**Kick-off: six-axis arm for oxy-fuel plate bevelling**

Steel fabricators who buy our cutting machines want weld preparations cut round all sides of a plate in one clamping. We will sell them a six-axis arm with a machine cutting torch, ready to bolt down, at 300 a year. The control cabinet is a separate project.

**Work.** Straight cuts and bevels up to 45°. Reach is 1,374 mm from the base's turning axis to the wrist's bending axis. Payload is 6 kg, with shocks of 3 g. The last three axes must hold tool moments of 12, 10 and 6 N m. Speeds from base to tool are 170, 190, 190, 370, 375 and 600°/s. Repeatability is ±0.2 mm. The base must swing ±150° with the gas connected.

**Gas.** The torch is bought: a 22 mm barrel and three hoses, wrapped to 27 mm. The arm also carries 10 kg of the customer's hose gear at the elbow and 2 kg of hose, both at 3 g.

**Interfaces.** Four M16 anchors on a 300 mm square. Tool face to ISO 9409-1-40-4-M6. The supply is three-phase 200 V, with 3,150 W of motors in total.

**Surroundings.** Slag, sparks and iron scale fall on everything near the plate. Leads must survive this, and no scale may enter the joints.

**Safety.** ISO 10218-1 applies. The three large axes need mechanical stops within 5° past their travel that hold the drive's peak torque. Every axis must hold its position when power fails.

**Mass.** At most 185 kg with the torch, so that customers' hoists and stands can take it.

**Money.** Build cost below €14,000 without the cabinet. Bought drives will take much of that, so keep tooling and the variety of parts low.

**Means.** We mill, turn, saw, laser-cut, bend, weld, coat and assemble. Regular suppliers cast, forge, mould, extrude, cut gears, heat-treat and sell standard drives.

The designer's answer:

## What a plate edge asks of the arm

Links of 530 and 675 mm, a shoulder 160 mm ahead of the waist and a forearm 110 mm above the elbow give 160 + 530 + √(675² + 110²) = 1,374 mm.

The hardest static case is the arm stretched level. With estimated link masses, the shoulder carries:

- upper arm: 12 kg at 0.27 m
- elbow: 17 kg at 0.55 m
- forearm: 7 kg at 0.93 m
- wrist: 2 kg at 1.25 m
- payload: 6 kg at 1.40 m
- hose gear: 10 kg at 0.5 m
- hose: 2 kg at 0.9 m

That is about 360 N m. The shock case is 6 kg × 3 g, or about 180 N at the flange.

## Where the drives, leads and gas run

| Choice | Taken | Rejected | Why it loses |
|---|---|---|---|
| Shoulder | Arm on one side, on the reducer's own bearings | Arm between two cheeks | The load hangs 127 mm from the output face. The 44 kg beyond the upper arm give 55 N m, small beside the 360 N m about the axis, so a second bored bearing seat buys little |
| Waist leads | Up through a hollow reducer | Loop round the base | The loop would lie where slag falls |
| Twist drive | Motor in the wrist head | Motor further back, shafts and bevel gears | The motor's 0.68 kg costs the shoulder 8 N m, less trouble than a bevel pair with its backlash |
| Gas | Hoses outside, over the arm | Hoses inside with the leads | A leak would collect round the motors, and the 27 mm bundle can't pass the 23 mm way through the roll axis |
| Upper arm | Cored sand casting | Milled from solid | The block, 705 × 236 × 125 mm, weighs 56 kg |

The torch leans 35° from the flange axis. With the flange pointing down, the twist axis alone aims a 35° bevel to any side. The other axes add the rest.

## Six drives from four motor sizes

Rated torque is motor torque × ratio × 0.85 for cycloidal or 0.7 for strain-wave units, capped by the reducer. The roll unit loses more, as explained below.

| Axis | Motor | Ratio | Needed, N m | Rated / peak, N m | Motor speed, rpm |
|---|---|---|---|---|---|
| Waist | 1 kW | 107 | acceleration only | 290 / 870 | 3,040 |
| Shoulder | 1 kW | 141 | 360 | 380 / 1,029 | 4,470 |
| Elbow | 750 W | 126 | 100 | 245 / 612 | 3,990 |
| Roll | 200 W | 80 | 13 | 18 / 53 | 4,930 |
| Bend | 100 W | 96 | 11 | 21 / 43 | 6,000 |
| Twist | 100 W | 50 | 6 | 11 / 23 | 5,000 |

The wrist figures are the brief's moments plus about 1 N m for the head at roll and bend. Three times those values stays under each peak. Stretched out without hose gear, the arm has about 37 kg m² about the waist. 870 N m then reaches full speed in about 0.13 s, turret and motor not counted.

Cycloidal units go where torque is high, strain-wave units where space is short. The roll reducer is hollow for the wrist leads, so its motor stands 44 mm off the axis and drives by a 32:20 belt. Its seals and bearings absorb 0.65 of the 1.02 N m at the input, which leaves only 18 N m. The bend motor lies across the forearm, 120 mm behind its axis, with a 24:20 belt. All six motors have spring-applied brakes.

## Stops for a runaway

The waist's dog meets a 16 mm pin at 102 mm radius. Peak torque gives 870 / 0.102 = 8.5 kN. It acts 22 mm above the neck, so the stress is 188 N m / 402 mm³ = 470 MPa. Quenched and tempered 42CrMo4 yields at 750 MPa. Hose gear and hose raise the 37 kg m² to 44. At full speed the pin is meant to bend and absorb 44 × 2.97² / 2 = 194 J, plus the turret's and motor's share, which is still to be tested. With the connector plate drawn off and one screw removed it drops into the base's cable room, and the turret stays on.

Shoulder and elbow have urethane buffers on the upper arm. Every stop acts 2° past its joint's travel, which the hoses cut short at the elbow.

## Iron below, aluminium above

Base and turret are cast iron, since their mass sits near the waist axis. Iron weighs 2.7 times as much as aluminium for the same walls, and each kilogram at the elbow costs the shoulder 5.2 N m. The links beyond the shoulder are therefore A356-T6.

Stiffness sets the forearm. Its slimmest ring is 82 mm outside and 70 mm inside. Taken over the 659 mm to the flange, 60 N bends it 60 × 659³ / (3 × 70,000 × 1.04 × 10⁶) = 0.08 mm.

| Pieces | Material | Process and what it asks |
|---|---|---|
| Base, turret | Cast iron | Sand cast, milled; 1.2° draft, 3 mm stock on machined faces |
| Upper arm, elbow housing, forearm, wrist head | A356-T6 | Cored sand castings, milled |
| Covers, caps, hood, conduit box | A356 | Sand cast; only rims, screw seats and the gland face machined |
| Roll and twist housings, torch bracket and clamp | 6061-T6 | Milled |
| Pulleys | 6061-T6 | Turned, grooves milled, keyways broached |
| Guard tube, trunnion, tool flange, mount | C45 | Turned |
| Waist dog, stop pin | 42CrMo4 | Milled; turned |
| Waist pinion | 16MnCr5 | Turned, hobbed, case-hardened, ground |
| Roll sleeve | Acetal | Turned |
| Motor plates, connector plate, brackets | S235 | Laser cut, bent where needed |
| Hub plates | C45 | Laser cut; they spread the screw heads' load on aluminium |
| Hose stays | S355 rod | Bent, welded to an S235 plate |
| Gaskets | NBR | Cut from 1.5 mm sheet |

At 300 a year, sand patterns pay back sooner than metal dies. One pattern serves both wrist covers.

## Leads inside, hoses on stays

Two sockets at the back of the base feed a harness that packs to 25.5 mm. It rises through a 34 mm guard tube in the waist. Lined clamps on both sides spread the twist over some 600 mm. Two conduits take it past shoulder and elbow. Four plugs under the elbow cover let the forearm come off with the harness left in.

The gas bundle hangs from a 15.9 mm rod above the forearm. With 60 N at the saddle, 303 mm beyond the brace, the rod sees 18.2 N m / 393 mm³ = 46 MPa. The hose plate is screwed through three of the elbow cover's four columns, which stand metal on metal.

A V-ring runs on the base's rim to keep scale out of the waist. Covers sit on gaskets, and lip seals and O-rings keep grease in.

## Building and servicing it

1. Fit the guard tube and stop pin to the base. Build the turret with its reducer upside down, then lower it on.
2. Add the waist motor, the shoulder drive and the upper arm.
3. Build the elbow with its own drive and the roll reducer on the bench, then bolt it to the arm.
4. Build the fork and head, bolt the forearm to the roll output, then fit the roll motor and belt.
5. Draw in the harness, close the covers, and add torch and stays.

Two M16 holes in the drum take lifting eyes. Notches for a 3/16 inch gauge, and a pin hole at the bend, set each zero. The roll motor must come out before its belt or the forearm.

## Check against the brief

| Target | Verdict |
|---|---|
| Reach 1,374 mm | Met |
| 6 kg, 3 g | Weight to be confirmed: the shoulder is at 360 of 380 N m on estimated masses, without the hoses' new sleeves, so links and sleeves must be weighed; 3 g shocks to be tested |
| Tool moments 12, 10, 6 N m | Met: 18, 21, 11 N m rated, less about 1 N m for the head at roll and bend |
| Axis speeds | To be tested; the bend motor must reach 6,000 rpm |
| Bevels to 45° | To be tested on plate |
| Repeatability ±0.2 mm | To be tested |
| Base swing ±150° with gas | Missed: the joint turns ±170°, but the supply hose meets the turret beyond about 100° unless its loop is tied back. A spring balancer must hold the loop by its ring; its place and pull have to be worked out and tried through the joint's whole ±170°, since the waist's stops act only beyond that |
| Hose gear 10 kg, hose 2 kg | Met for straight pulls: 300 N on one M6 screw is 15 MPa, front rod 46 of S355's 355 MPa. Gear that stands off the plate also levers on the screws; that has to be worked out from its size, to be asked of the customer; welds to be tested |
| Anchors, tool face | Met in pitch, threads, recess and an open 6 H7 hole. The h8 dowel is pressed into the tool mount and leaves with it; pressed into the face it would stand 6 mm proud, and each tool would need a hole for it |
| 200 V, 3,150 W | Met: 200 V motors of 2 × 1,000 + 750 + 200 + 2 × 100 = 3,150 W |
| Slag and scale | Missed for hoses, the tool line and the plastic conduits: they stay exposed, and slag can burn through them. All need silicone-coated glass-fibre sleeves; the sleeves' thickness, saddles for the thicker bundle and the conduits' room in the arm's mouths have to be worked out. Scale can also enter the open gaps at shoulder, elbow and bend (2 mm) and roll (1 mm), with only the reducers' and the wrist bearing's own seals behind; each gap needs an outer seal. The seals against scale are to be tested |
| Stops within 5° | Missed on the elbow's raised side: the hoses limit it to 81°, and its stop acts at 172°, 91° further on. A nearer stop has to be worked out, clear of the tool line. Elsewhere first contact is at 2°; the waist's pin holds peak torque. The urethane buffers miss the 5°: peak torque puts 9.6 MPa on the shoulder's 42 × 20 mm and 13 MPa on the elbow's 34 × 13 mm. At a modulus of about 45 MPa they give some 4 to 5°, where 3° are left. Larger or thinner ones have to be worked out, then tested |
| Hold on power loss | Brakes on all axes; to be tested |
| ISO 10218-1 | To be assessed with the cabinet |
| 185 kg | To be confirmed: 165 kg estimated, without the sleeves, outer seals and breakaway mount; these must fit in the 20 kg left, and the whole arm must be weighed |
| €14,000 | Not costed: drives and castings have to be quoted first; sand castings, four motor sizes and the shared cover pattern serve it |

**Weak spots.** With the elbow raised about 85° or more, the slack hoses lie in the upper arm's way. The tool lead meets the torch at some twist angles. Programs must avoid these poses, but the lead also needs a clear route or a twist limit in the controller, still to be worked out. A trapped gas hose can tear and burn, so the controller also gets a safety-rated elbow limit at 81°, where the arm is straight, and holds the speed ahead of it so low that the elbow stops short of 85°. This costs some reach behind the arm, and the 85° must be measured again with the sleeves and the balancer on. The tool mount is rigid, so collision protection rests on the controller. That isn't enough, since a struck torch can break off alight, so this protection is missed: the mount must become a breakaway one that stops the arm and shuts the gas. Its release load, length and wiring have to be worked out, and its weight counts against the 6 kg.

The model below doesn't have the balancer, the sleeves, the outer joint seals, the stiffer buffers, the nearer elbow stop or the breakaway mount. I won't release the arm without them, the elbow limit and a tool lead that is kept clear of the torch.

design.py (build123d, millimetres) builds the pieces and their assembly, and ends with product, the parts list, where each made piece names the folder of its shop programs. Its other words: bodies: what moves as one, the first standing still; joins: how the copies of a body hold; joints: a tree, each at 0 in the pose drawn; couples: gears, screws, belts and cables; cables: drawn only; order: each copy with the way it comes from, and how far; show: about six seconds of the product at work; stands: false if it is held, hung or bolted down; mounted: what a wall, door or bench holds; yearly: how many are made in a year; spec: the ratings, loads, sizes and flows of such a product; drives: what moves each axis; tools: tool points with their payload. Part 1 of 5:

FILE: design.py
"""Six-axis arm of 1374 mm reach and 6 kg payload, with an oxy-fuel bevelling torch.

Each link has its own frame: x forward, y to the robot's left, z up, as in the home pose.
"""

import math
from collections import namedtuple
from functools import cache

from build123d import *


X, Y, Z = Vector(1, 0, 0), Vector(0, 1, 0), Vector(0, 0, 1)
CENTRE = [(0, 0)]


def seat(origin, normal, across=None):
    """A face to work from; its normal points out of the metal."""
    return Plane(origin, x_dir=across or (Y if abs(Vector(normal).X) > 0.9 else X), z_dir=normal)


def polar(radius, angle):
    return radius * math.cos(math.radians(angle)), radius * math.sin(math.radians(angle))


def ring(pcd, count, start=0):
    return [polar(pcd / 2, start + 360 * k / count) for k in range(count)]


def grid(dx, dy, x=0):
    return [(x + i * dx / 2, j * dy / 2) for i, j in ((1, 1), (-1, 1), (-1, -1), (1, -1))]


# ---------------------------------------------------------------- axes and pose
SHOULDER_HEIGHT = 430
SHOULDER_AHEAD = 160
UPPER_ARM = 530
ELBOW_RISE = 110
FOREARM = 675
WRIST_OFFSET = 40
FLANGE_OUT = 133
SWING, LEAN, DIP, BEND, TWIST = 20, 49, 29, 61, 45  # waist to the left, upper arm from upright, forearm below level, head from the forearm, tool about the flange
TORCH_TILT = 35
WAIST_TRAVEL, SHOULDER_TRAVEL, ELBOW_TRAVEL = (-170, 170), (-90, 155), (-170, 83)
OVERRUN = 2  # from the end of travel to the stop

# ---------------------------------------------------------------- shop sizes
DRAFT = 1.2
STOCK = 3  # on cast faces that are machined
FIT, SLIP = 0.03, 0.1  # a close and an easy spigot are this much under their bores
PRESS = 0.02  # a bored seat is this much under the ring that is pressed in
RUN = 0.1  # play between the moving parts of a bought unit
LEAD = 0.5  # lead-in chamfer
EDGE_BREAK = 0.4  # milled round the cast links' machined faces; notches, spot faces and edges beside a wall are filed before painting
GASKET_SHEET, GASKET = 1.5, 1.2  # as cut, and squeezed by a fifth
FACE_CORD, FACE_GROOVE, FACE_GAP = 1.5, 2, 1.15  # an O-ring in a face: cord, width and depth of its groove
PLATE, SHEET, THICK_SHEET, THICK_PLATE = 4.76, 1.9, 3.04, 9.53  # 3/16 inch, 14 and 11 gauge, 3/8 inch
DOWEL, SMALL_DOWEL, DOWEL_LENGTH, DOWEL_FIT = 6, 4, 12, 0.02  # ISO 2338; tight in one piece, free in the other
DOWEL_DEPTH = DOWEL_LENGTH / 2 + 1
DOWEL_ANGLE, DOWEL_TRAVEL = 27, 2  # a reducer's pilot centres its output, so its dowel only clocks it, in a radial slot
ZERO_GAUGE, ZERO_DEPTH = 4.763, 4  # at a joint's zero, a 3/16 inch gauge lies in a notch of both links
PITCH = {3: 0.5, 4: 0.7, 5: 0.8, 6: 1, 8: 1.25, 10: 1.5, 12: 1.5, 16: 2, 20: 1.5, 32: 1.5}  # M12, M20 and M32 are those of cable glands
TAP_DRILL = {3: 2.5, 4: 3.3, 5: 4.2, 6: 5, 8: 6.8, 10: 8.5, 12: 10.5, 16: 14, 20: 18.5, 32: 30.5}
CLEAR = {3: 3.4, 4: 4.5, 5: 5.5, 6: 6.6, 8: 9, 10: 11, 16: 18}
COUNTERBORE = {3: 6.5, 4: 8, 5: 10, 6: 11, 8: 14.5, 10: 18, 16: 34}
CAP_HEAD = {3: (5.5, 2.5), 4: (7, 3), 5: (8.5, 4), 6: (10, 5), 8: (13, 6), 10: (16, 8)}  # ISO 4762 head and key
PLUG_THREAD = {6: 10, 10: 13, 20: 12}  # depth for a plug
BLANKING_THREAD = 20
EARTH_LUG, EARTH_WASHER = 1, 0.5
THICK_LEAD, MIDDLE_LEAD, THIN_LEAD = 9, 7, 5.5  # torsion-rated servo leads with cores of 1.5, 0.75 and 0.34 mm2; the encoder leads are thin
CONDUIT, CONDUIT_GLAND, GLAND_D = 34.5, 32, 42  # corrugated, size 29; thread and collar of its glands
Holder = namedtuple("Holder", "bore height width screw")
CONDUIT_HOLDER, LEAD_HOLDER = Holder(CONDUIT, 31, 16, 5), Holder(4, 15, 7, 3)
HARNESS_CLAMP, ELBOW_CLAMP, FOREARM_CLAMP = Holder(31.5, 26, 16, 5), Holder(17, 30, 12, 4), Holder(17, 20, 12, 4)
HARNESS_GRIP, WRIST_GRIP = 24, 12.3  # bores of their rubber liners, on bundles that pack to 25.5 and 13.3
CLIP_GRIP, CLIP_BORE, CLIP_BAND, CLIP_WIDTH, CLIP_REACH = 10, 14, 0.8, 12, 12  # DIN 3016 clips on the two twist leads
CLIP_HEIGHT = CLIP_BORE / 2 + CLIP_BAND

# ---------------------------------------------------------------- servo motors
Motor = namedtuple("Motor", "side length brake flange spigot pcd holes screw shaft reach seat")
LARGE = Motor(100, 164, 131, 10, 95, 115, 4, 8, 19, 55, 32)  # 1 kW
MEDIUM = Motor(80, 149, 119, 8, 70, 90, 4, 6, 19, 35, 32)  # 750 W
LIGHT = Motor(60, 116, 88, 6.5, 50, 70, 4, 4, 11, 30, 17)  # 200 W
SMALL = Motor(40, 100, 72, 5, 30, 46, 2, 4, 8, 20, 17)  # 100 W
MOTOR_SPIGOT = 3
HUB_CLEAR, HEEL_UNDER = 1.5, 0.4  # a hub stands this far off its motor's spigot, on a heel that is this much under the shaft's collar
MOTOR_THREAD = {LARGE: 17, MEDIUM: 11.5}  # blind, so that no grease passes
Key = namedtuple("Key", "width top way")
KEYS = {19: Key(6, 12, 12.3), 11: Key(4, 7, 7.3), 8: Key(3, 5.2, 5.4)}  # DIN 6885, by shaft; the key's and the keyway's top are counted from the axis
SHAFT_END = {LARGE: (6, 19), MEDIUM: (6, 19), LIGHT: (4, 8), SMALL: (3, 8)}  # thread and its depth


def motor_holes(m, x=0, y=0):
    return [(x + a, y + b) for a, b in ring(m.pcd, m.holes, 45)]


# ---------------------------------------------------------------- cycloidal reducers, from the output face inward
Cycloid = namedtuple("Cycloid", "flange pilot out pcd count screw bore crank spur spur_at out_screw outer inner")
WAIST = Cycloid(222, 182, 168, 202, 8, 10, 61, 55, 22, 59.5, 10, 72, 52)
SHOULDER = Cycloid(159, 136, 118, 148, 16, 6, 34, 33, 22, 3, 10, 47, 29)
ELBOW = Cycloid(133, 113, 94, 123, 16, 5, 32, 27, 17, 3, 8, 37.5, 23)
CASE_FRONT, CASE_BACK, CASE_END = 22, 42, 58
SPUR_WIDTH = 8
O_RING_AT = 50
PILOT_DEPTH = 4
CRANK_RING = 26  # O-rings round the waist's three crank openings close the floor of its grease bath


def case_holes(c):
    return ring(c.pcd, c.count, 180 / c.count)


def cranks(c):
    return ring(2 * c.crank, 3, 60)


def output_dowel(c):
    return [polar(c.outer + 3, DOWEL_ANGLE)]


def output_holes(c):
    return [polar(r, a + turn) for a in (0, 120, 240) for r, turn in ((c.outer, -13), (c.inner, 0), (c.outer, 13))]


# ---------------------------------------------------------------- base; all below the drum
BASE_D, BASE_TOP, BASE_BORE = 268, 194, 238
FOOT, FOOT_RADIUS = 28, 26
ANCHORS = grid(300, 300)  # M16
DECK_UNDER, DECK_TOP, GUTTER = 92, 132, 115
BOX_BACK, BOX_WIDTH, BOX_TOP, BOX_DEPTH = -200, 176, 176, 62
BASE_SOLE = seat((0, 0, 0), -Z)
ANCHOR_SEAT = seat((0, 0, FOOT - 2), Z)
BASE_RIM = seat((0, 0, BASE_TOP), Z)
BASE_DECK = seat((0, 0, DECK_TOP), Z)
BASE_CEILING = seat((0, 0, DECK_UNDER), -Z)
BASE_BACK = seat((BOX_BACK, 0, 92), -X)
BOX_WALL = BASE_BACK.offset(-BOX_DEPTH)
PANEL, PANEL_WINDOW, PANEL_SCREWS = (162, 158), (132, 136), grid(148, 140)
Socket = namedtuple("Socket", "at d flange pitch screw")
POWER, SIGNAL = Socket((30, 14), 52, 63.5, 49.2, 4), Socket((-36, 36), 36.5, 44.5, 36.5, 3)  # circular connectors, shell sizes 36 and 23
SOCKET_FLANGE, SOCKET_BACK = 4, 20
BOARD, BOARD_AT, BOARD_HOLES, BOARD_POST, BOARD_PLUG = (42, 62), (-42, -24), grid(34, 54), 8, 18
BOARD_POSTS = [(BOARD_AT[0] + x, BOARD_AT[1] + y) for x, y in BOARD_HOLES]
CELLS_AT, EARTH_AT, RELIEF_AT = (32, -28), [(-9, -22)], (44, 49)
CELLS_SCREWS = [(CELLS_AT[0] + x, CELLS_AT[1]) for x in (-20, 20)]
WAIST_OUT = DECK_TOP - PILOT_DEPTH
WAIST_FACE = seat((0, 0, WAIST_OUT), Z)
TUBE_D, TUBE_BORE, TUBE_LENGTH, TUBE_FLANGE, TUBE_RIM = 40, 34, 117, 68, 4
TUBE_RING, TUBE_SEAL = TUBE_FLANGE - 2 * FACE_GROOVE, (TUBE_D, 52, 6)
TUBE_CONE = (1.6, 5)  # lead-in for the seal's lip, to DIN 3760
BUSH_LIP, BUSH_BORE, BASE_EARTH = 2, 34, [(-56, 0)]
TUBE_FOOT = WAIST_OUT - TUBE_RIM
WAIST_ZERO = [(BASE_D / 2, 0)]
DRAIN_ANGLE, DRAIN_RADIUS, DRAIN_LEVEL, DRAIN_THREAD = 60, 62, 103, 10  # under a crank of the waist reducer
DRAIN_LENGTH = BASE_D / 2 + 2 - DRAIN_RADIUS
DRAIN_PORT = seat((*polar(DRAIN_RADIUS + DRAIN_LENGTH, DRAIN_ANGLE), DRAIN_LEVEL), (*polar(1, DRAIN_ANGLE), 0), Z)

# The waist's stop: a dog on the reducer meets a padded pin. The drive's peak torque puts 470 MPa on its neck, which yields at 750; at full speed it is meant to bend and absorb the arm's 194 J, plus the turret's and motor's share, which is still to be tested.
# Behind the connector plate a plugged hole shows the neck and lets the gutter be cleaned. With one screw out the pin drops, bent or not, through its shank's bore.
STOP_RADIUS, STOP_PIN, STOP_SLEEVE, STOP_SHANK = 102, 16, 20, 36
STOP_AT, STOP_POCKET, STOP_BOSS = [(-STOP_RADIUS, 0)], (25, 40), 60
STOP_FOOT, STOP_SHOULDER, STOP_NECK, STOP_TOP = 70, 100, 103, 133
STOP_SCREW, STOP_THREAD, STOP_SCREW_LEVEL, SIGHT_LEVEL, SIGHT_DEPTH = 6, 15, 91, 122, 26
STOP_SCREW_AT, SIGHT_AT = ([(0, BASE_BACK.origin.Z - level)] for level in (STOP_SCREW_LEVEL, SIGHT_LEVEL))
DOG_STEPS = [(100, 6), (59, 16), (16, 32)]  # length and height of its foot, its body and its tooth
DOG_FOOT, DOG_BODY, DOG_HEIGHT = (height for _, height in DOG_STEPS)
DOG_HOLLOW = STOP_SLEEVE + 2
DOG_HOLLOWS = [polar(STOP_RADIUS, side * (180 - WAIST_TRAVEL[1] - OVERRUN + math.degrees((DOG_HOLLOW - STOP_SLEEVE) / 2 / STOP_RADIUS))) for side in (1, -1)]
DOG_SCREWS = [case_holes(WAIST)[k] for k in (0, -1)]
FLAG_RADIUS, FLAG_WIDTH = 117, 10
SWITCH_D, SWITCH_PITCH, SWITCH_LENGTH, SWITCH_GAP, SWITCH_LEVEL = 8, 1, 50, 1.1, 140
SWITCH_ANGLE = 180 - WAIST_TRAVEL[1] - 1 - math.degrees(FLAG_WIDTH / 2 / FLAG_RADIUS)  # the flag's edge is over a switch's middle one degree past the travel
FLAG_BEHIND, SWITCH_ASIDE = polar(FLAG_RADIUS, SWITCH_ANGLE)
SWITCH_FACE = BASE_BACK.offset(BOX_BACK + FLAG_BEHIND + SWITCH_GAP)
WAIST_LIMITS = [(side * SWITCH_ASIDE, BASE_BACK.origin.Z - SWITCH_LEVEL) for side in (-1, 1)]


def socket_screws(s):
    return [(s.at[0] + x, s.at[1] + y) for x, y in grid(s.pitch, s.pitch)]


# ---------------------------------------------------------------- turret
TURRET_UNDER = WAIST_OUT + CASE_BACK
TURRET_RIM = BASE_TOP + 3
WELL_FLOOR, MOTOR_PAD, TURRET_DECK = 242, 255, 290
MODULE, PINION_TEETH, CENTRE_TEETH, BACKLASH = 2, 20, 66, 0.08
WAIST_MOTOR_X = -MODULE * (PINION_TEETH + CENTRE_TEETH) / 2
PINION_WIDTH, PINION_LENGTH, PINION_HUB = 16, 33, 32
CENTRE_BEARING, CENTRE_BEARINGS = (50, 65, 7), (50, 90)  # 6810
CENTRE_SEAT = CENTRE_BEARING[1] + 0.02  # H7: the outer rings slide in
WAIST_BORES = [(WAIST.pilot, 28), (144, 48), (CENTRE_SEAT, 55.5), (60, 56.5), (44, 72)]  # pilot, gear room, bearing, its relief, tube: diameter, depth
WAIST_LEADS = {WAIST.pilot: 1, CENTRE_SEAT: 1, TUBE_SEAL[1]: 1}
TUBE_SEAL_MOUTH, TUBE_SEAL_DEPTH = seat((0, 0, WELL_FLOOR), Z), 13  # the seal goes in from above, once the turret is seated
V_RING_SEAT, V_RING_GROOVE, V_RING_WIDTH, V_RING_HEIGHT = 240, 260, 8, 6.5  # a V-ring in the skirt runs on the base's rim
V_RING_BACK = seat((0, 0, BASE_TOP + V_RING_WIDTH), -Z)
PINION_ROOM = (48, 66)
DRUM_D, DRUM_BORE, DRUM_NEAR, DRUM_FAR = 200, 164, -98, 92
SHOULDER_OUT, SHOULDER_WALL, SHOULDER_MOTOR = -127, -66, -42
WING_END, WING_MIDDLE, WING_WAY = -128, 83.5, (48, 46, 16)
WELL, PAD_FRONT = (-145, 33, -57, 57), -29
TURRET_SOLE = seat((0, 0, TURRET_UNDER), -Z)
TURRET_SKIRT = seat((0, 0, TURRET_RIM), -Z)
WAIST_MOTOR_SEAT = seat((WAIST_MOTOR_X, 0, MOTOR_PAD), Z)
HOOD_SEAT = seat((-56, 0, TURRET_DECK), Z)
DRUM_RIM = seat((SHOULDER_AHEAD, DRUM_NEAR, SHOULDER_HEIGHT), -Y)
SHOULDER_CASE_SEAT = seat((SHOULDER_AHEAD, SHOULDER_OUT + CASE_BACK, SHOULDER_HEIGHT), -Y)
SHOULDER_MOTOR_SEAT = seat((SHOULDER_AHEAD, SHOULDER_MOTOR, SHOULDER_HEIGHT), Y)
DRUM_CAP_SEAT = seat((SHOULDER_AHEAD, DRUM_FAR, SHOULDER_HEIGHT), Y)
WING_SEAT = seat((WING_MIDDLE, WING_END, 255), -Y)
DECK_FRONT = 44
HOOD, HOOD_FLANGE, HOOD_SCREWS = (186, 122, 160), (196, 152, 6), grid(130, 138)
CONDUIT_BOX, CONDUIT_BOX_SCREWS, CONDUIT_BOX_GRIP, CONDUIT_BOX_WALL = (70, 62, 64), grid(54, 44), 13, 6
CONDUIT_BOX_SLOT = 9.525  # the screw seats beside the gland are open to its side
CONDUIT_BOX_COLUMN = 9  # radius of the columns that part the screw seats from the cable room
GLAND_TILT = 15  # outward, clear of the arm when it lies back
GLAND_SEAT = seat((0, 22.5, 36), (0, *polar(1, GLAND_TILT)))
Cap = namedtuple("Cap", "d top height screws")
DRUM_CAP = Cap(DRUM_D, 150, 41, ring(182, 4, 45))
CAP_GRIP = 11
TURRET_PLUGS = [(seat((-18, -47, WELL_FLOOR), Z), 26)] + [
    (seat((SHOULDER_AHEAD + x, SHOULDER_WALL - 1, SHOULDER_HEIGHT + z), (x, 0, z), Y), 35) for x, z in [polar(101, 135)]]  # grease goes in on the motor's side
EYE_SEAT, EYES, EYE_THREAD, EYE_COLLAR = seat((SHOULDER_AHEAD, 0, SHOULDER_HEIGHT + DRUM_D / 2 - 1), Z), [(0, -20), (0, 55)], 16, 36  # for two DIN 580 eyebolts, plugged in use
HARNESS_SEAT = seat((0, 34, WELL_FLOOR), Z, Y)
SPARE_PORT = seat((119, -108, 260), X)
STOP_RIB = (58, 81)  # its sides, under the drum
TRANSIT_PORT = seat((184, -STOP_RIB[1], 323), -Y)  # plugged M8 hole for the shipping bracket
COLUMN_RIB = (132.5, 14)  # its face, and half its width

# ---------------------------------------------------------------- upper arm
ARM_INNER, ARM_CORNER, ARM_WALL = -84, 12, 7
ARM_ROWS = [  # z; back and front at the inner side; back and front at the outer side; y of the outer side
    (-10, -54, 74, -44, 58, -130),
    (45, -78, 36, -64, 22, -151),
    (100, -110, 0, -91, -19, -176),
    (155, -131, -17, -101, -46, -187),
    (210, -138, -23, -104, -59, -188),
    (265, -139, -22, -103, -62, -188),
    (320, -136, -14, -98, -58, -188),
    (375, -128, -6, -95, -42, -185),
    (430, -115, 2, -93, -24, -173),
    (485, -98, 19, -85, -6, -154),
    (540, -75, 40, -68, 20, -129),
]
ELBOW_OUT = -132
# A lug on the arm's inner side carries two buffers. faces: the angles of their striking faces, from +z toward +x
Stop = namedtuple("Stop", "faces inner outer thick height screw")
SHOULDER_STOP, ELBOW_STOP = Stop((-53, -2), 107, 149, 40, 20, 5), Stop((191, 246), 86, 120, 28, 13, 4)
BUFFER_GRIP, BUFFER_THREAD, LUG_BACKING = 10, 12, 7
Hub = namedtuple("Hub", "z d inner outer face relief recess out gear dome stop zero")
SHOULDER_HUB = Hub(0, 194, -100, -149, 122, 208, 164, SHOULDER_OUT, SHOULDER, (19, 31), SHOULDER_STOP, (0, 96))
ELBOW_HUB = Hub(UPPER_ARM, 156, -112, -155, 102, 168, 140, ELBOW_OUT, ELBOW, (12, 22), ELBOW_STOP, (76, 0))
HUB_POCKET = 13
HUB_SPOKE = 12
HUB_BAND = (10, 1.5)  # width and height of the ring round a hub's rim
ARM_WINDOWS = [(-60, 108, 112, 78, 46), (-56, 441, 79, 140, 48)]  # the conduit mouths: x, z, slant, length, width; the upper one runs out against the hub
ARM_SCOOP = seat((22, -131, 76), Y, (3, 0, -1)), (40, 26, 9)  # where the front face meets the shoulder hub: its floor and size
ARM_BOSS, ARM_BOSS_D = seat((1, ARM_INNER - ARM_CORNER - 8, 390), -Y), 18  # on the front edge, with a screw for a hose guide
ARM_BACK = seat((0, ARM_INNER, 0), Y, Z)
ARM_FLOOR, ARM_HOLDERS, ARM_EARTH = seat((0, ARM_INNER - ARM_WALL, 0), -Y), [(-79, 205), (-78, 320)], [(-72, 132)]
ARM_BACKING = ARM_FLOOR.offset(LUG_BACKING)
ARM_FIXTURE, LUG_THROUGH = [(109, -57), (121, -63), (388, -63), (402, -63)], 36  # holes that hold the casting on the mill

# ---------------------------------------------------------------- elbow housing
ELBOW_HALF, ELBOW_FRONT, ELBOW_TOP, ELBOW_WALL, FRONT_WALL = 66, 126, 172, 7, 14
LID_SLANT, LID_RISE, LID_AHEAD, ELBOW_REAR = 22, 124, 26, -88
ELBOW_BOSS, ELBOW_SEAT_WALL, ELBOW_MOTOR, ELBOW_FAR = -110, -72, -54, 68
SLANT = Rot(0, -LID_SLANT, 0)
ELBOW_RIM = seat((0, ELBOW_BOSS, 0), -Y)
ELBOW_CASE_SEAT = seat((0, ELBOW_OUT + CASE_BACK, 0), -Y)
ELBOW_MOTOR_SEAT = seat((0, ELBOW_MOTOR, 0), Y)
ELBOW_CAP_SEAT = seat((0, ELBOW_FAR, 0), Y)
ROLL_SEAT = seat((ELBOW_FRONT, 0, ELBOW_RISE), X)
LID_SEAT = Plane(SLANT * Pos(LID_AHEAD, 0, LID_RISE))
REAR_SEAT = Plane(SLANT * seat((ELBOW_REAR, -36, 54), -X).location)
LINE_SEAT = Plane(SLANT * seat((ELBOW_REAR + 2, 16, 50), -X).location)  # the tool line's gland
CONDUIT_SEAT = seat((102, -ELBOW_HALF, 12), -Y)
LINE_GLAND = 12
ELBOW_STRIKES = (ELBOW_STOP.faces[1] - ELBOW_TRAVEL[0] + OVERRUN - 360, ELBOW_STOP.faces[0] - ELBOW_TRAVEL[1] - OVERRUN)  # the bosses beside the gland
ELBOW_STRIKE_TOP = seat((0, ARM_INNER + 2.5, 0), -Y)
ELBOW_PAD, ELBOW_CREASE = (97, 119, 35, 2), ((34, 78), (122, 72))
ELBOW_SIDE, ELBOW_SIDE_SCREWS, SIDE_SEAT_D = seat((0, 1 - ELBOW_HALF, 0), -Y), [(55, 116), (3, 93), (-58, 86)], 14  # screws that close holes for equipment
ELBOW_CAP = Cap(146, 108, 38, ring(131, 4))
LID, LID_CORNER, LID_WALL, LID_SCREWS = (222, 124, 51), 10, 4, grid(200, 102)
ROLL_SCREWS = [(49, 47), (-49, 47), (-11, -67), (11, -67)]
REAR_SCREWS = [(-10, 0), (10, 0)]
ELBOW_PLUGS = [(seat((x, ELBOW_SEAT_WALL - 1, z), (x, 0, z), Y), 25) for x, z in [polar(79.5, 202.5)]]  # grease fill

# ---------------------------------------------------------------- roll drive, from the housing's front face forward
ROLL_FLANGE, ROLL_CUP, ROLL_CUP_D, ROLL_FLOOR = 14, 26, 98, 7
ROLL_RING, ROLL_BODY, ROLL_SHAFT, ROLL_BORE = 110, 85, 38, 29  # hollow strain-wave unit, size 25
ROLL_OUT, ROLL_RING_WIDTH, ROLL_INPUT = 23, 17, -34
ROLL_OUT_HOLES = [polar(51, a + turn) for a in (45, 135, 225, 315) for turn in (-10, 10)]
ROLL_INPUT_HOLES, ROLL_INPUT_THREAD = ring(33.5, 6), 7  # M3, in the hollow shaft's end
BELT_PITCH, BELT_WIDTH, BELT_BACK, PITCH_LINE = 5, 9, 1.6, 0.57  # HTD 5M
GROOVE, GROOVE_DEPTH, GROOVE_FLARE, TOOTH_TIP = 3.175, 2.16, 7, 0.48  # ISO 13050 H5M, with the round of a 1/8 inch cutter at the bottom
MOTOR_TEETH, ROLL_TEETH, BEND_TEETH = 20, 32, 24
PULLEY_WIDTH, PULLEY_FLANGE = 13, 1.5
SET_SCREW, SET_SCREW_ANGLES = (3, 6), (0, 90)  # one on the key, one on the shaft
WEB_D, WEB_BORE, WEB = 44, 28, 2.5  # of the roll pulley
ROLL_BELT, ROLL_MOTOR_ANGLE = 44, -55  # centres of a 220 mm belt
ROLL_MOTOR = polar(ROLL_BELT, ROLL_MOTOR_ANGLE)
ROLL_CASE_HOLES = ring(77, 8, ROLL_MOTOR_ANGLE + 22.5)
ROLL_CHEEK, ROLL_CHANNEL, ROLL_CHEEK_BACK = 30, 57, -10  # the motor plate lies on two cheeks of the housing, one on each side of the belt
ROLL_PLATE_SCREWS, ROLL_PLATE_THREAD = [polar(42, ROLL_MOTOR_ANGLE + turn) for turn in (-98, -54, 54, 98)], 12
# A driver reaches three of them over the rim of the elbow's opening, and the lowest through a plugged hole in the rear wall
DRIVER_PORT, DRIVER_THREAD, DRIVER_DEPTH = seat(Vector(-126, *ROLL_PLATE_SCREWS[1]) + Z * ELBOW_RISE, -X), 8, 15
PLATE_WASHER = (4.3, 9, 0.8)
BELT_SLOT = 3  # travel of a motor plate
ROLL_ZERO = 60
ROLL_WAY, ROLL_WAY_BORE, ROLL_WAY_AT = 18, 15, (-1, 5.5)  # for the wrist leads
ROLL_WAY_SLOT, ROLL_PLATE_TOP = 7, 42  # they are laid in from the motor plate's top edge, with their plugs on
SLEEVE_D, SLEEVE_BORE, SLEEVE_LENGTH, SLEEVE_FLANGE, SLEEVE_RIM = 26, 23, 76, 66, 3
# The plug bracket's foot is screwed to the motor plate, its web runs back beside the motor with the clamp, and its wall carries the wrist's four plugs.
PLUG_FOOT_AT, PLUG_FOOT_SCREWS = (-35, 18), [(0, -15), (0, 15)]
PLUG_TOE, PLUG_WEB, PLUG_WALL, PLUG_WALL_END, PLUG_WIDTH, PLUG_CLAMP_AT = -7, 14, 134, 70, 48, 54
POWER_PLUG, ENCODER_PLUG = (16, 18, 34), (12, 14, 34)  # thread, body, length; no half fits another lead's: the sizes differ, and so do the keys of bend and twist
WRIST_PLUGS = {axis: {POWER_PLUG: (x, -11), ENCODER_PLUG: (x, 13)} for axis, x in (("bend", PLUG_WEB + ELBOW_CLAMP.height - 13), ("twist", PLUG_WEB + ELBOW_CLAMP.height + 13))}

# ---------------------------------------------------------------- forearm
FOREARM_ROOT = ELBOW_FRONT + ROLL_FLANGE + 1
FOREARM_SCREWS = ELBOW_FRONT + ROLL_OUT + 9
FOREARM_ROWS = [(158, 60), (200, 54.5), (245, 49.5), (350, 45), (462, 41)]  # x, radius
FOREARM_WALL = 6
SCALLOP_FLOOR, SCALLOP_SEAT, SCALLOP_END = 45.5, 10, 340
SCALLOPS = (45, 135, 225, 315)
FORK_START, CROTCH, FORK_GAP, FORK_HALF, FORK_HEIGHT, CHEEK_D = 488, 592, 31, 48, 86, 100
BEND_BELT = 120  # centres of a 350 mm belt
NEAR_CHEEK = seat((FOREARM, -FORK_HALF, 0), -Y)
FAR_CHEEK = seat((FOREARM, FORK_HALF, 0), Y)
MOTOR_WINDOW = 58
BEND_BODY, BEND_FLANGE, BEND_OUT_D, BEND_OUT = 63, 79, 38, -27  # strain-wave unit, size 17
BEND_CASE_HOLES, BEND_OUT_HOLES = ring(71, 6), ring(27, 6)
BEND_PLATE_SCREWS = [(-BEND_BELT - 34, 0), (-BEND_BELT + 33, 10), (-BEND_BELT + 33, -10)]  # a driver reaches the front two between the runs of the taut belt
COVER_SCREWS = [(0, 45), (-BEND_BELT, 38), (-BEND_BELT, -38), (0, -45)]
COVER_RIM, COVER_HEIGHT, COVER_LEDGE, COVER_WALL, COVER_GRIP = 11.5, 25.5, 8.5, 4, 8
COVER_BOSS = (73, 2.5)
COVER_FLARE = (4.3, 6.8, 3.5)  # a screw boss widens under its seat: both radii, and the height
TRUNNION_D, TRUNNION_BORE, TRUNNION_FLANGE, TRUNNION_SCREWS = 43, 32, 66, ring(56, 4, 45)
CHEEK_CLIP = [(-78, -6)]
SUPPORT = (40, 52, 7)  # bearing 6808
NECK_ROOM, NECK_SEAT, NECK_CLAMP = (72, 68, 12), seat((0, 0, 40), Z), [(502, 8)]
NECK_THROAT, NECK_FLARE = (65, 65, 28), (FORK_START - 13, FORK_START + 4)  # the core flares with the neck, which keeps the corners thin
GUIDE_PORT = seat((FOREARM - 14, (FORK_GAP + FORK_HALF) / 2, 48), (-14, 0, 48))  # plugged M5 hole in the far cheek's rim, for a hose guide
BEND_ZERO = [(37, 0)]  # a pin goes through the far cheek into the head
ZERO_PLUG, ZERO_PLUG_HEAD = (4.2, 6), (7, 2)  # closes that hole in use: diameter and length of its stem and of its head

# ---------------------------------------------------------------- wrist head and flange
HEAD_HALF, HEAD_BARREL, HEAD_BOX, HEAD_TOP, HEAD_NECK, HEAD_END = 29, 88, 55, -19, 78, 91
TWIST_BLOCK, TWIST_CORNER, TWIST_HEIGHT, TWIST_NOSE, TWIST_LENGTH = 70, 16, 19, 68, 33
TWIST_SEAT = seat((HEAD_END, 0, WRIST_OFFSET), X)
TWIST_SPIGOT, TWIST_SPIGOT_LENGTH, TWIST_FLOOR, TWIST_RECESS = 63, 4, 1.5, 8
TWIST_MOTOR_SEAT = seat((0, 0, -TWIST_SPIGOT_LENGTH), -Z)
TWIST_SCREWS = ring(76, 4, 45)
TWIST_BODY, TWIST_OUT_D, TWIST_UNIT = 62, 38, 26.5  # flat strain-wave unit, size 17
TWIST_CASE_HOLES = [polar(28, a + turn) for a in (0, 90, 180, 270) for turn in (-12, 12)]
TWIST_OUT_HOLES = ring(18, 6)
HEAD_NEAR, HEAD_FAR = seat((0, -HEAD_HALF, 0), -Y), seat((0, HEAD_HALF, 0), Y)
HEAD_INSIDE = seat((0, -20, 0), Y)
SEAT_RELIEF = (-19, 19, 19, 28, 3)  # the bearing's shoulder is cored away where the motor's room runs into it
HEAD_CLIP, CLIP_POST = [polar(6, 150)], (4, 12, 6)  # between two output screws
FLANGE_D, FLANGE_THICK, FLANGE_RECESS, FLANGE_HOLES, FLANGE_DOWEL = 50, 15.5, (25, 9.5), ring(40, 4, 45), [(0, 20)]  # ISO 9409-1-40-4-M6; the recess is clear for 6.5 over its screws
FLANGE_THREAD, FLANGE_RING = 9, 26  # the tool's holes are blind, and an O-ring keeps the grease from the flange's own screws
FLANGE_SEAL, NOSE_EDGE = (FLANGE_D, TWIST_BODY, 5), 1
NOSE_ZERO, FLANGE_ZERO = [(0, TWIST_NOSE / 2 + 1.5)], [(FLANGE_D / 2 + 1.5, 0)]

SENSOR_SEAT, SENSOR_SCREWS, LEAD_HOLDER_AT = seat((TWIST_BLOCK / 2, 0, 10), X), [(-16, -5), (-16, 4.5)], [(-12.5, 46)]

# ---------------------------------------------------------------- tool
MOUNT_D, MOUNT_LENGTH, MOUNT_GRIP, MOUNT_SPIGOT = 54, 41, 23, 5
BRACKET_BLOCK, BRACKET_SCREWS, TONGUE = (60, 42, 21), [(-20, 0), (20, 0)], 12
PIVOT, PIVOT_TO_TORCH, LOCK_FROM_PIVOT = (-37, -82), 46, 13
MOUNT_DOWELS, CLAMP_DOWELS = [(0, 16), (0, -14)], [(33, -9), (60, -10)]  # unevenly placed, so that each piece goes on one way; the second of each pair stands in a slot
TORCH_D, CLAMP_AT, CLAMP_LENGTH, CLAMP_WIDTH, CLAMP_DEPTH, CLAMP_GAP = 22, 102, 32, 42, 21, 1
CLAMP_SCREWS = [(-15.5, 0), (15.5, 0)]
TORCH_SHOULDER = CLAMP_AT + CLAMP_LENGTH / 2  # the barrel's hexagon seats on the clamp
GAS_BORE, JET = 4, 1.4
GAS_LINES = [(-14, -4), (14, -4), (2, 20)]  # fuel, preheat oxygen, cutting oxygen
VALVES_AT, ARRESTOR_AT, ARRESTOR_LENGTH, TAIL_LENGTH = 177, 200, 66, 46

# ---------------------------------------------------------------- hose stays, from the top of the elbow cover
HOSE_D, ROD, STOUT_ROD, ROD_BEND = 27, 12.7, 15.875, 25  # 1/2 and 5/8 inch rod
ROD_HOLE = {ROD: 12.8, STOUT_ROD: 16}
FRONT_STAY = [(88, 25, 1), (88, 25, 34), (259, 25, 167), (507, 25, 167), (507, -24, 167)]
REAR_STAY = [(-90, -35, 1), (-90, -35, 32), (-189, -35, 137), (-241, -35, 134), (-245, -35, 93)]
BRACE_FOOT, BRACE_LAP = (-52, FRONT_STAY[0][1] + (ROD + STOUT_ROD) / 2), (0.42, 0.68)  # the brace lies along this part of the front stay's slope
STAY_BRACE = [(*BRACE_FOOT, 1), (*BRACE_FOOT, 32)] + [(x, BRACE_FOOT[1], z) for k in BRACE_LAP for x, _, z in [Vector(FRONT_STAY[1]) * (1 - k) + Vector(FRONT_STAY[2]) * k]]
STAY_FEET = {STOUT_ROD: [FRONT_STAY[0][:2]], ROD: [REAR_STAY[0][:2], BRACE_FOOT]}
HANGER, HANGER_HOSE, HANGER_Y, HANGER_SPARE, SADDLE_SPAN, SADDLE_THICK = (20, 134), 88, -13, 33, 24, 1.5
SADDLE_SCREWS = [(0, -HANGER_HOSE - SADDLE_SPAN), (0, -HANGER_HOSE + SADDLE_SPAN)]
LINER, LINER_BORE = 31, HOSE_D - 2  # a saddle's rubber liner squeezes the hoses
PLATE_SADDLE = (-140, 0)
PLATE_SADDLE_SCREWS = [(PLATE_SADDLE[0] + side * SADDLE_SPAN, PLATE_SADDLE[1]) for side in (-1, 1)]
HOSE_RING, RING_WIRE = 88, 5.5

# ---------------------------------------------------------------- the links' frames
ON_BASE = Rot(0, 0, -90)
ON_TURRET = ON_BASE * Rot(0, 0, SWING)
ON_ARM = ON_TURRET * Pos(SHOULDER_AHEAD, 0, SHOULDER_HEIGHT) * Rot(0, LEAN, 0)
ON_ELBOW = ON_ARM * Pos(0, 0, UPPER_ARM) * Rot(0, DIP - LEAN, 0)
ON_FOREARM = ON_ELBOW * Pos(0, 0, ELBOW_RISE)
ON_HEAD = ON_FOREARM * Pos(FOREARM, 0, 0) * Rot(0, BEND, 0)
ON_TOOL = ON_HEAD * Pos(FLANGE_OUT, 0, WRIST_OFFSET) * Rot(0, -90, 0) * Rot(0, 0, TWIST)
ON_CLAMP = ON_TOOL * Pos(PIVOT[0], 0, PIVOT[1]) * Rot(0, -TORCH_TILT, 0) * Pos(-PIVOT_TO_TORCH, 0, 0)
ON_TORCH = ON_CLAMP * Pos(0, 0, -CLAMP_AT)


# ================================================================ features
def outline(*corners):
    """A sketch through corners (x, y) or (x, y, radius)."""
    points = [c[:2] for c in corners]
    turn = sum(a[0] * b[1] - a[1] * b[0] for a, b in zip(points, points[1:] + points[:1]))
    with BuildSketch() as sketch:
        Polygon(*(points if turn > 0 else points[::-1]), align=None)
        for x, y, radius in (c for c in corners if len(c) > 2):
            fillet(sketch.vertices().sort_by_distance((x, y, 0))[0], radius)
    return sketch.sketch


def oblong(width, height, radius=0, at=(0, 0)):
    with BuildSketch() as sketch, Locations(at):
        RectangleRounded(width, height, radius) if radius else Rectangle(width, height)
    return sketch.sketch


def between(x0, x1, y0, y1, radius=0):
    return oblong(x1 - x0, y1 - y0, radius, ((x0 + x1) / 2, (y0 + y1) / 2))


def discs(d, at=CENTRE):
    with BuildSketch() as sketch, Locations(*at):
        Circle(d / 2)
    return sketch.sketch


def hexagon(flats):
    with BuildSketch() as sketch:
        RegularPolygon(flats / 2, 6, major_radius=False)
    return sketch.sketch


def prism(sketch, start, end, plane=Plane.XY, mode=Mode.ADD):
    """Extrudes the sketch between two heights above the plane."""
    extrude(plane.offset(start) * sketch, end - start, dir=plane.z_dir, mode=mode)


def pocket(sketch, start, end, plane=Plane.XY):
    prism(sketch, start, end, plane, Mode.SUBTRACT)


def turned(*corners, on=Plane.XY, mode=Mode.ADD):
    """Revolves corners (radius, height) about the plane's normal."""
    revolve(on.location * (Plane.XZ * outline(*corners)), Axis(on.origin, on.z_dir), mode=mode)


def drafted(sketch, depth, edge=0, draft=DRAFT):
    """A block that narrows as it rises from the sketch, with its top edge rounded."""
    with BuildPart() as block:
        extrude(sketch, depth, taper=draft)
        if edge:
            fillet(block.faces().sort_by(Axis.Z)[-1].edges(), edge)
    return block.part


def parted(sketch, near, far, edge=0):
    """A block drafted both ways from a side view on the parting plane y = 0."""
    with BuildPart() as block:
        add(Plane.XZ * drafted(sketch, near, edge))
        add((Plane.XZ * drafted(sketch, far, edge)).mirror(Plane.XZ))
    return block.part


def blend(body, radius, near):
    """Fillets the run of inside corners that passes nearest to a point."""
    sides, found = {}, []
    for face in body.faces():
        for edge in face.edges():
            sides.setdefault(edge, []).append(face)

    def inside_corner(edge):
        a, b = (face.normal_at(edge @ 0.5) for face in (sides[edge] * 2)[:2])
        return a.get_angle(b) > 12 and body.part.is_inside(edge @ 0.5 + (a - b).normalized() * 0.3)

    edges = ShapeList(edge for edge in sides if edge.length > 0.05)
    found.append(next(filter(inside_corner, edges.sort_by_distance(near))))
    for last in found:
        found += [e for e in edges if e not in found and any((e @ i - last @ j).length < 0.01 for i in (0, 1) for j in (0, 1)) and inside_corner(e)]
    fillet(found, radius)


def bore(face, d, depth, at=CENTRE, above=0, lead=0):
    """Flat-bottomed holes; above clears what stands over the face."""
    pocket(discs(d, at), -depth, above, face)
    for x, y in at if lead else ():
        turned((0, -lead), (d / 2, -lead), (d / 2 + lead, 0), (0, 0), on=Plane(face.location * Pos(x, y)), mode=Mode.SUBTRACT)


def tapped(face, size, depth, at=CENTRE, above=0):
    """Blind threads, drilled three pitches deeper."""
    bore(face, size, depth, at, above)
    bore(face, TAP_DRILL[size], depth + 3 * PITCH[size], at)


def skim(face, sketch, height=2 * STOCK):
    """Takes the stock off a cast face."""
    pocket(sketch, 0, height, face)


def drilled(face, d, depth, at=CENTRE):
    """Holes that end in the drill's point."""
    for x, y in at:
        turned((0, -depth - 0.3 * d), (d / 2, -depth), (d / 2, 0), (0, 0), on=Plane(face.location * Pos(x, y)), mode=Mode.SUBTRACT)


def reamed(face, d, at):
    """Blind holes for dowels, drilled a little deeper."""
    bore(face, d, DOWEL_DEPTH, at)
    bore(face, round(d - 0.2, 1), DOWEL_DEPTH + 1, at)


def dowel_way(gear, wider=0):
    with BuildSketch() as sketch, Locations(*output_dowel(gear)):
        SlotCenterToCenter(DOWEL_TRAVEL, DOWEL + DOWEL_FIT + 2 * wider, rotation=DOWEL_ANGLE)
    return sketch.sketch


def dowel_slot(face, gear):
    pocket(dowel_way(gear), -DOWEL_DEPTH, 0, face)
    extrude(face * dowel_way(gear, LEAD), -LEAD, taper=45, mode=Mode.SUBTRACT)


def clocking_slot(d, centre, dowel):
    """A first dowel centres a piece, so this one only clocks it, in a slot that points at the first."""
    with BuildSketch() as sketch:
        SlotCenterPoint(dowel, Vector(dowel) + (Vector(dowel) - Vector(centre)).normalized() * DOWEL_TRAVEL / 2, d + DOWEL_FIT)
    return sketch.sketch


def zero_way(at):
    """The middle line of a zero notch, from its outer end to its root."""
    root = Vector(at[0])
    return [tuple(end)[:2] for end in (root + root.normalized() * 8, root)]


def zero_notch(face, at, depth=ZERO_DEPTH, above=0):
    outer, root = (Vector(end) for end in zero_way(at))
    with BuildSketch(mode=Mode.PRIVATE) as notch:
        SlotCenterPoint((outer + root) / 2, outer, ZERO_GAUGE)
    pocket(notch.sketch, -depth, above, face)


def sector(inner, outer, start, end):
    """Corners of a side view between two radii, with angles from +z toward +x."""
    return [polar(r, 90 - a) for r, a in ((inner, start), (outer, start), (outer, end), (inner, end))]


# ================================================================ cast links
# Each has a skin (its outside with stock), a room (what the cores leave free) and its machining.
@cache
def base_skin():
    reach = ANCHORS[0][0] + FOOT_RADIUS
    quarter = [(140, -75, 60), (140, 75, 60), (reach + 2, 128, 30), (reach + 2, reach + 2, FOOT_RADIUS + 2), (128, reach + 2, 30)]
    foot = outline(*[(*tuple(Vector(x, y).rotate(Axis.Z, a))[:2], r) for a in (0, 90, 180, 270) for x, y, r in quarter])
    top = BASE_TOP + STOCK
    with BuildPart() as skin:
        with Locations((0, 0, -STOCK)):
            add(drafted(foot, FOOT + STOCK, 4))
            add(drafted(between(BOX_BACK - 2 * STOCK, -60, -BOX_WIDTH / 2, BOX_WIDTH / 2, 8), BOX_TOP + STOCK, 4))
        turned((0, -STOCK), (BASE_D / 2 + 10, -STOCK), (BASE_D / 2 + 9, FOOT + 1), (BASE_D / 2 + 3.3, FOOT + 8, 10), (BASE_D / 2, top), (0, top))
        turned((0, top), (BASE_BORE / 2 + 2.5, top), (BASE_BORE / 2 + 0.5, GUTTER, 3), (WAIST.out / 2 + 5, GUTTER), (WAIST.out / 2 + 4.5, DECK_TOP + 2), (0, DECK_TOP + 2), mode=Mode.SUBTRACT)
        add(seat((*STOP_AT[0], GUTTER), -Z) * drafted(oblong(*STOP_POCKET, 12), GUTTER - STOP_SHOULDER + 2, draft=3), mode=Mode.SUBTRACT)  # room for the stop pin to bend
    return skin.part


@cache
def base_room():
    with BuildPart() as room:
        turned((0, -STOCK), (BASE_BORE / 2 - 3, -STOCK), (BASE_BORE / 2 - 6, DECK_UNDER - 2, 14), (0, DECK_UNDER - 2))
        prism(oblong(*PANEL_WINDOW, 10), -BOX_DEPTH, 3 * STOCK, BASE_BACK)
        prism(between(-PANEL_WINDOW[0] / 2, PANEL_WINDOW[0] / 2, 8, PANEL_WINDOW[1] / 2, 10), -150, 0, BASE_BACK)  # the harness's passage
        add(seat((*STOP_AT[0], DECK_UNDER), -Z) * drafted(discs(STOP_BOSS), DECK_UNDER - STOP_FOOT, 4, 3), mode=Mode.SUBTRACT)
    return room.part


def make_base():
    with BuildPart() as base:
        add(base_skin())
        add(base_room(), mode=Mode.SUBTRACT)
        skim(BASE_SOLE, discs(600))
        skim(BASE_RIM, discs(300))
        skim(BASE_DECK, discs(WAIST.out + 20))
        skim(BASE_BACK, discs(300), 4 * STOCK)
        bore(ANCHOR_SEAT, COUNTERBORE[16], 0, ANCHORS, above=STOCK)
        bore(ANCHOR_SEAT, CLEAR[16], FOOT, ANCHORS)
        bore(BASE_DECK, WAIST.out, PILOT_DEPTH, lead=LEAD)
        bore(BASE_DECK, TUBE_FLANGE, PILOT_DEPTH + TUBE_RIM)
        bore(Plane.XY.offset(TUBE_FOOT), TUBE_D + 6, BUSH_LIP)
        bore(BASE_DECK, TUBE_D, DECK_TOP - DECK_UNDER + STOCK)
        bore(BASE_DECK, CLEAR[WAIST.out_screw], DECK_TOP - DECK_UNDER, output_holes(WAIST))
        dowel_slot(WAIST_FACE, WAIST)
        bore(WAIST_FACE, CRANK_RING + 2 * FACE_CORD, FACE_GAP, cranks(WAIST))
        bore(BASE_CEILING, COUNTERBORE[WAIST.out_screw], 0, output_holes(WAIST) + BASE_EARTH, above=STOCK)
        tapped(BASE_CEILING, 4, 9, BASE_EARTH)
        bore(BASE_SOLE, STOP_SHANK, STOP_SHOULDER, STOP_AT)
        bore(BOX_WALL, CLEAR[STOP_SCREW], 22, STOP_SCREW_AT)
        bore(BOX_WALL, BLANKING_THREAD, PLUG_THREAD[BLANKING_THREAD], SIGHT_AT)
        bore(BOX_WALL, TAP_DRILL[BLANKING_THREAD], SIGHT_DEPTH, SIGHT_AT)
        bore(BOX_WALL, SWITCH_D, 22, WAIST_LIMITS)
        drilled(WAIST_FACE, TAP_DRILL[DRAIN_THREAD], WAIST_OUT - DRAIN_LEVEL + 2, [polar(DRAIN_RADIUS, DRAIN_ANGLE)])
        grease_ways([(DRAIN_PORT, DRAIN_LENGTH)], DRAIN_THREAD)
        zero_notch(BASE_RIM, WAIST_ZERO)
        tapped(BASE_BACK, 5, 12, PANEL_SCREWS)
    return base.part


@cache
def turret_box():
    """The motor well's block; above the deck it is the core's print."""
    return parted(between(-157, 70, 208, TURRET_DECK + 40, 14), 78, 78, 10)


@cache
def turret_column():
    with BuildPart() as column:
        add(parted(outline((-20, 130, 44), (116, 130, 44), (152, 460, 44), (-20, 460, 44)), 60, 84, 40))
        add(parted(outline((45, TURRET_RIM + 4), (170, TURRET_RIM + 4), (170, 440), (68, 440), (45, 385, 60)), 100, 100), mode=Mode.INTERSECT)
    return column.part


@cache
def stop_rib():
    """The rib under the drum that the shoulder's buffers strike, and the print of the core behind it."""
    (back, front), (near, far) = SHOULDER_STOP.faces, STOP_RIB
    corners = sector(DRUM_D / 2 - 6, SHOULDER_STOP.outer + 1, front + SHOULDER_TRAVEL[1] + OVERRUN, back + SHOULDER_TRAVEL[0] - OVERRUN)
    side = Pos(SHOULDER_AHEAD, SHOULDER_HEIGHT) * outline(corners[0], (*corners[1], 4), (-42, -150), (-78, -150), (*corners[2], 4), corners[3])
    block = Plane.XZ * drafted(offset(side, (near + far) / 2 * math.tan(math.radians(DRAFT)), kind=Kind.INTERSECTION, mode=Mode.PRIVATE), far)
    return block.split(Plane.XZ.offset(near), Keep.BOTH)

@cache
def turret_skin():
    r, drum = BASE_D / 2, DRUM_D / 2
    with BuildPart() as skin:
        add(turret_box())
        split(bisect_by=Plane.XY.offset(TURRET_DECK + STOCK), keep=Keep.BOTTOM)
        turned((0, TURRET_UNDER - STOCK), (115, TURRET_UNDER - STOCK), (115, TURRET_RIM - 1), (r + 1, TURRET_RIM), (r + 1, TURRET_RIM + 10, 3), (r - 6, TURRET_RIM + 14, 4),
               (r - 22, 244, 20), (0, 250))
        add(turret_column())
        add(Plane.XZ * drafted(between(2 * WING_MIDDLE - 121, 121, 220, TURRET_DECK - 0.5, 11), STOCK - WING_END))  # harness wing
        add(Plane.XZ * drafted(outline((60, 272), (120.8, 272), (120.8, 328, 6), (107, 328, 8)), 126, 3))  # rib under the hub
        turned((0, DRUM_NEAR - STOCK), (drum, DRUM_NEAR - STOCK), (drum + 2, 0), (drum, DRUM_FAR + STOCK), (0, DRUM_FAR + STOCK), on=DRUM_CAP_SEAT.offset(-DRUM_FAR))
        blend(skin, 5, (138, 0, 330))
        add(stop_rib()[0])
        add(parted(between(110, COLUMN_RIB[0], TURRET_RIM + 4, TURRET_DECK + 10, 4), COLUMN_RIB[1], COLUMN_RIB[1], 3))
    return skin.part


@cache
def turret_rooms():
    """Harness chamber with both motor rooms, waist gear room, shoulder gear room."""
    with BuildPart() as chamber:
        prism(between(*WELL, 12), MOTOR_PAD + 2, TURRET_DECK + 2 * STOCK)
        prism(between(PAD_FRONT, *WELL[1:], 12), WELL_FLOOR, MOTOR_PAD + 2)
        prism(between(14, 106, WELL_FLOOR, 277, 12), -30, WELL[3], Plane.XZ)
        prism(oblong(*WING_WAY), WING_END + 45, 2 * STOCK, WING_SEAT)
        prism(between(62, 105, -32, 45, 14), WELL_FLOOR + 14, 396)
        turned((0, 2), (DRUM_BORE / 2, 2, 6), (DRUM_BORE / 2, 165), (0, 165), on=SHOULDER_MOTOR_SEAT)
    with BuildPart() as waist:
        turned((0, STOCK), (88, STOCK), (88, -25, 4), (69, -25, 4), (69, -45, 4), (0, -45), on=TURRET_SOLE)
    with BuildPart() as shoulder:
        turned((0, 30), (75.5, 30), (77.5, -10, 4), (65, -10, 4), (65, -29, 4), (44, -29, 3), (44.5, -62), (0, -62), on=DRUM_RIM)
    return chamber.part, waist.part, shoulder.part


def motor_mounting(face, motor):
    bore(face, motor.spigot + 2 * FACE_GROOVE, FACE_GAP)
    tapped(face, motor.screw, MOTOR_THREAD[motor], motor_holes(motor))


def gear_seat(rim, case_seat, motor_seat, wall, gear, motor):
    """Seats of a cycloidal reducer and its motor, on the two sides of a wall."""
    across = -case_seat.to_local_coords(motor_seat.origin).Z
    bore(rim, gear.flange + 2, -rim.to_local_coords(case_seat.origin).Z)
    bore(case_seat, gear.pilot, across - wall, lead=1)
    tapped(case_seat, gear.screw, 2 * gear.screw + 2, case_holes(gear))
    bore(motor_seat, motor.spigot, wall, above=STOCK)
    bore(motor_seat, motor.side * 1.4, 0, above=2 * STOCK)
    motor_mounting(motor_seat, motor)


def grease_ways(plugs, size=6):
    for face, depth in plugs:
        bore(face, size, PLUG_THREAD[size], above=2)
        drilled(face, TAP_DRILL[size], depth)


def make_turret():
    with BuildPart() as turret:
        add(turret_skin())
        add(turret_rooms(), mode=Mode.SUBTRACT)
        skim(TURRET_SOLE, discs(BASE_D))
        for (d, depth), (_, done) in zip(WAIST_BORES, [(0, 0), *WAIST_BORES]):
            bore(TURRET_SOLE.offset(-done), d, depth - done, lead=WAIST_LEADS.get(d, 0))
        bore(TUBE_SEAL_MOUTH, TUBE_SEAL[1], TUBE_SEAL_DEPTH, lead=WAIST_LEADS[TUBE_SEAL[1]])
        skim(V_RING_BACK, blank(discs(V_RING_GROOVE), discs(V_RING_SEAT)), V_RING_WIDTH)
        tapped(TURRET_SOLE, WAIST.screw, 19, case_holes(WAIST))
        skim(WAIST_MOTOR_SEAT, oblong(LARGE.side + 4, LARGE.side + 4, 10))
        bore(WAIST_MOTOR_SEAT, LARGE.spigot, PILOT_DEPTH)
        bore(WAIST_MOTOR_SEAT, *PINION_ROOM)
        motor_mounting(WAIST_MOTOR_SEAT, LARGE)
        skim(Plane.XY.offset(TURRET_DECK), between(-200, DECK_FRONT, -90, 90))
        tapped(HOOD_SEAT, 5, 12, HOOD_SCREWS)
        tapped(HARNESS_SEAT, HARNESS_ANGLE.screw, 11, HARNESS_ANGLE.screws)
        skim(DRUM_RIM, discs(DRUM_D + 4))
        gear_seat(DRUM_RIM, SHOULDER_CASE_SEAT, SHOULDER_MOTOR_SEAT, SHOULDER_MOTOR - SHOULDER_WALL, SHOULDER, LARGE)
        skim(DRUM_CAP_SEAT, discs(DRUM_D + 4))
        tapped(DRUM_CAP_SEAT, 5, 14, DRUM_CAP.screws)
        skim(WING_SEAT, oblong(80, 76))
        tapped(WING_SEAT, 5, 14, CONDUIT_BOX_SCREWS)
        grease_ways(TURRET_PLUGS)
        bore(SPARE_PORT, BLANKING_THREAD, 16, above=2)
        bore(TRANSIT_PORT, 8, 12, above=1)
        drilled(TRANSIT_PORT, TAP_DRILL[8], 12 + 3 * PITCH[8])
        bore(EYE_SEAT, EYE_COLLAR, 0, EYES, above=STOCK + 1)
        bore(EYE_SEAT, EYE_THREAD, 20, EYES)
        zero_notch(TURRET_SKIRT, WAIST_ZERO, above=1)
        zero_notch(DRUM_RIM, [SHOULDER_HUB.zero[::-1]])
    return turret.part


def arm_section(row, radius):
    """Four round corners joined by straight flanks; a smaller radius gives the inside."""
    z, back, front, outer_back, outer_front, outer = row
    c = ARM_CORNER
    centres = [Vector(x, y, z) for x, y in ((outer_back + c, outer + c), (outer_front - c, outer + c), (front - c, ARM_INNER - c), (back + c, ARM_INNER - c))]
    out = [(b - a).cross(Z).normalized() * radius for a, b in zip(centres, centres[1:] + centres[:1])]
    edges = []
    for k, centre in enumerate(centres):
        edges.append(Edge.make_three_point_arc(centre + out[k - 1], centre + (out[k - 1] + out[k]).normalized() * radius, centre + out[k]))
        edges.append(Edge.make_line(centre + out[k], centres[(k + 1) % 4] + out[k]))
    return Face(Wire(edges))


def hub_inside(hub):
    return seat((0, hub.inner, hub.z), Y, Z)


def hub_floor(hub):
    return seat((0, hub.out + PILOT_DEPTH, hub.z), Y, Z)


def hub_outside(hub):
    return seat((0, hub.outer, hub.z), -Y, Z)


def hub_pocket(hub):
    """One of the three screw pockets between a hub's spokes."""
    tip = HUB_SPOKE / 2 + 2
    with BuildSketch() as sketch:
        Circle(hub.face / 2 - 4)
        add(outline((tip, 0), *[(tip + x, y) for x, y in (polar(200, -46), polar(200, 46))]), mode=Mode.INTERSECT)
        fillet([v for v in sketch.vertices() if abs(v.Y) > 1 or v.X < 2 * tip], 7)
    return sketch.sketch


def lug_top(hub):
    return seat((0, ARM_INNER + 1 + hub.stop.height, hub.z), Y, Z)


def lug_flanks(stop):
    """For each buffer, the inner and the outer end of the lug's flank behind it, and the way that it faces."""
    for angle, side in zip(stop.faces, (-1, 1)):
        out = Vector(polar(1, angle + 90 * side))
        yield *(Vector(polar(r, angle)) - out * stop.thick for r in (stop.inner, stop.outer)), out


def lug_plan(stop):
    (a, b, _), (d, c, _) = lug_flanks(stop)
    return outline(*[(corner.X, corner.Y) for corner in (a, b, c, d)])


def buffer_seats(hub):
    """The middles of the lug's two drafted flanks."""
    slope, drop = math.tan(math.radians(DRAFT)), hub.stop.height / 2
    return [Plane(lug_top(hub).location * Plane((a + b) / 2 + (out * slope - Z) * drop, x_dir=b - a, z_dir=out + Z * slope).location) for a, b, out in lug_flanks(hub.stop)]


@cache
def arm_skin():
    parting = ARM_INNER - ARM_CORNER
    with BuildPart() as skin:
        loft([arm_section(row, ARM_CORNER) for row in ARM_ROWS])
        for hub in (SHOULDER_HUB, ELBOW_HUB):
            r, face, deep, band = hub.d / 2, hub.face / 2, hub.outer - parting, hub.outer - hub.inner + HUB_BAND[0]
            turned((0, deep), (r + 0.5, deep), (r, band, 1), (r - HUB_BAND[1], band + HUB_BAND[1], 1), (r - HUB_BAND[1] - 0.4, -hub.dome[1], 10),
                   (r - hub.dome[0], -0.4 * hub.dome[1], 20), (face + 3, 0, 6), (0, 0), on=hub_outside(hub))
            turned((0, 0), (face, 0), (face + 30, 45), (0, 45), on=hub_outside(hub), mode=Mode.SUBTRACT)
            extrude(lug_top(hub) * lug_plan(hub.stop), parting - lug_top(hub).origin.Y, taper=-DRAFT)
        extrude(ARM_SCOOP[0] * oblong(*ARM_SCOOP[1]), -40, taper=-5, mode=Mode.SUBTRACT)
        r, deep = ARM_BOSS_D / 2, ARM_BOSS.origin.Y - parting
        turned((0, 0), (r, 0, 2), (r + 0.3, deep), (r, 2 * deep, 2), (0, 2 * deep), on=ARM_BOSS)
    return skin.part
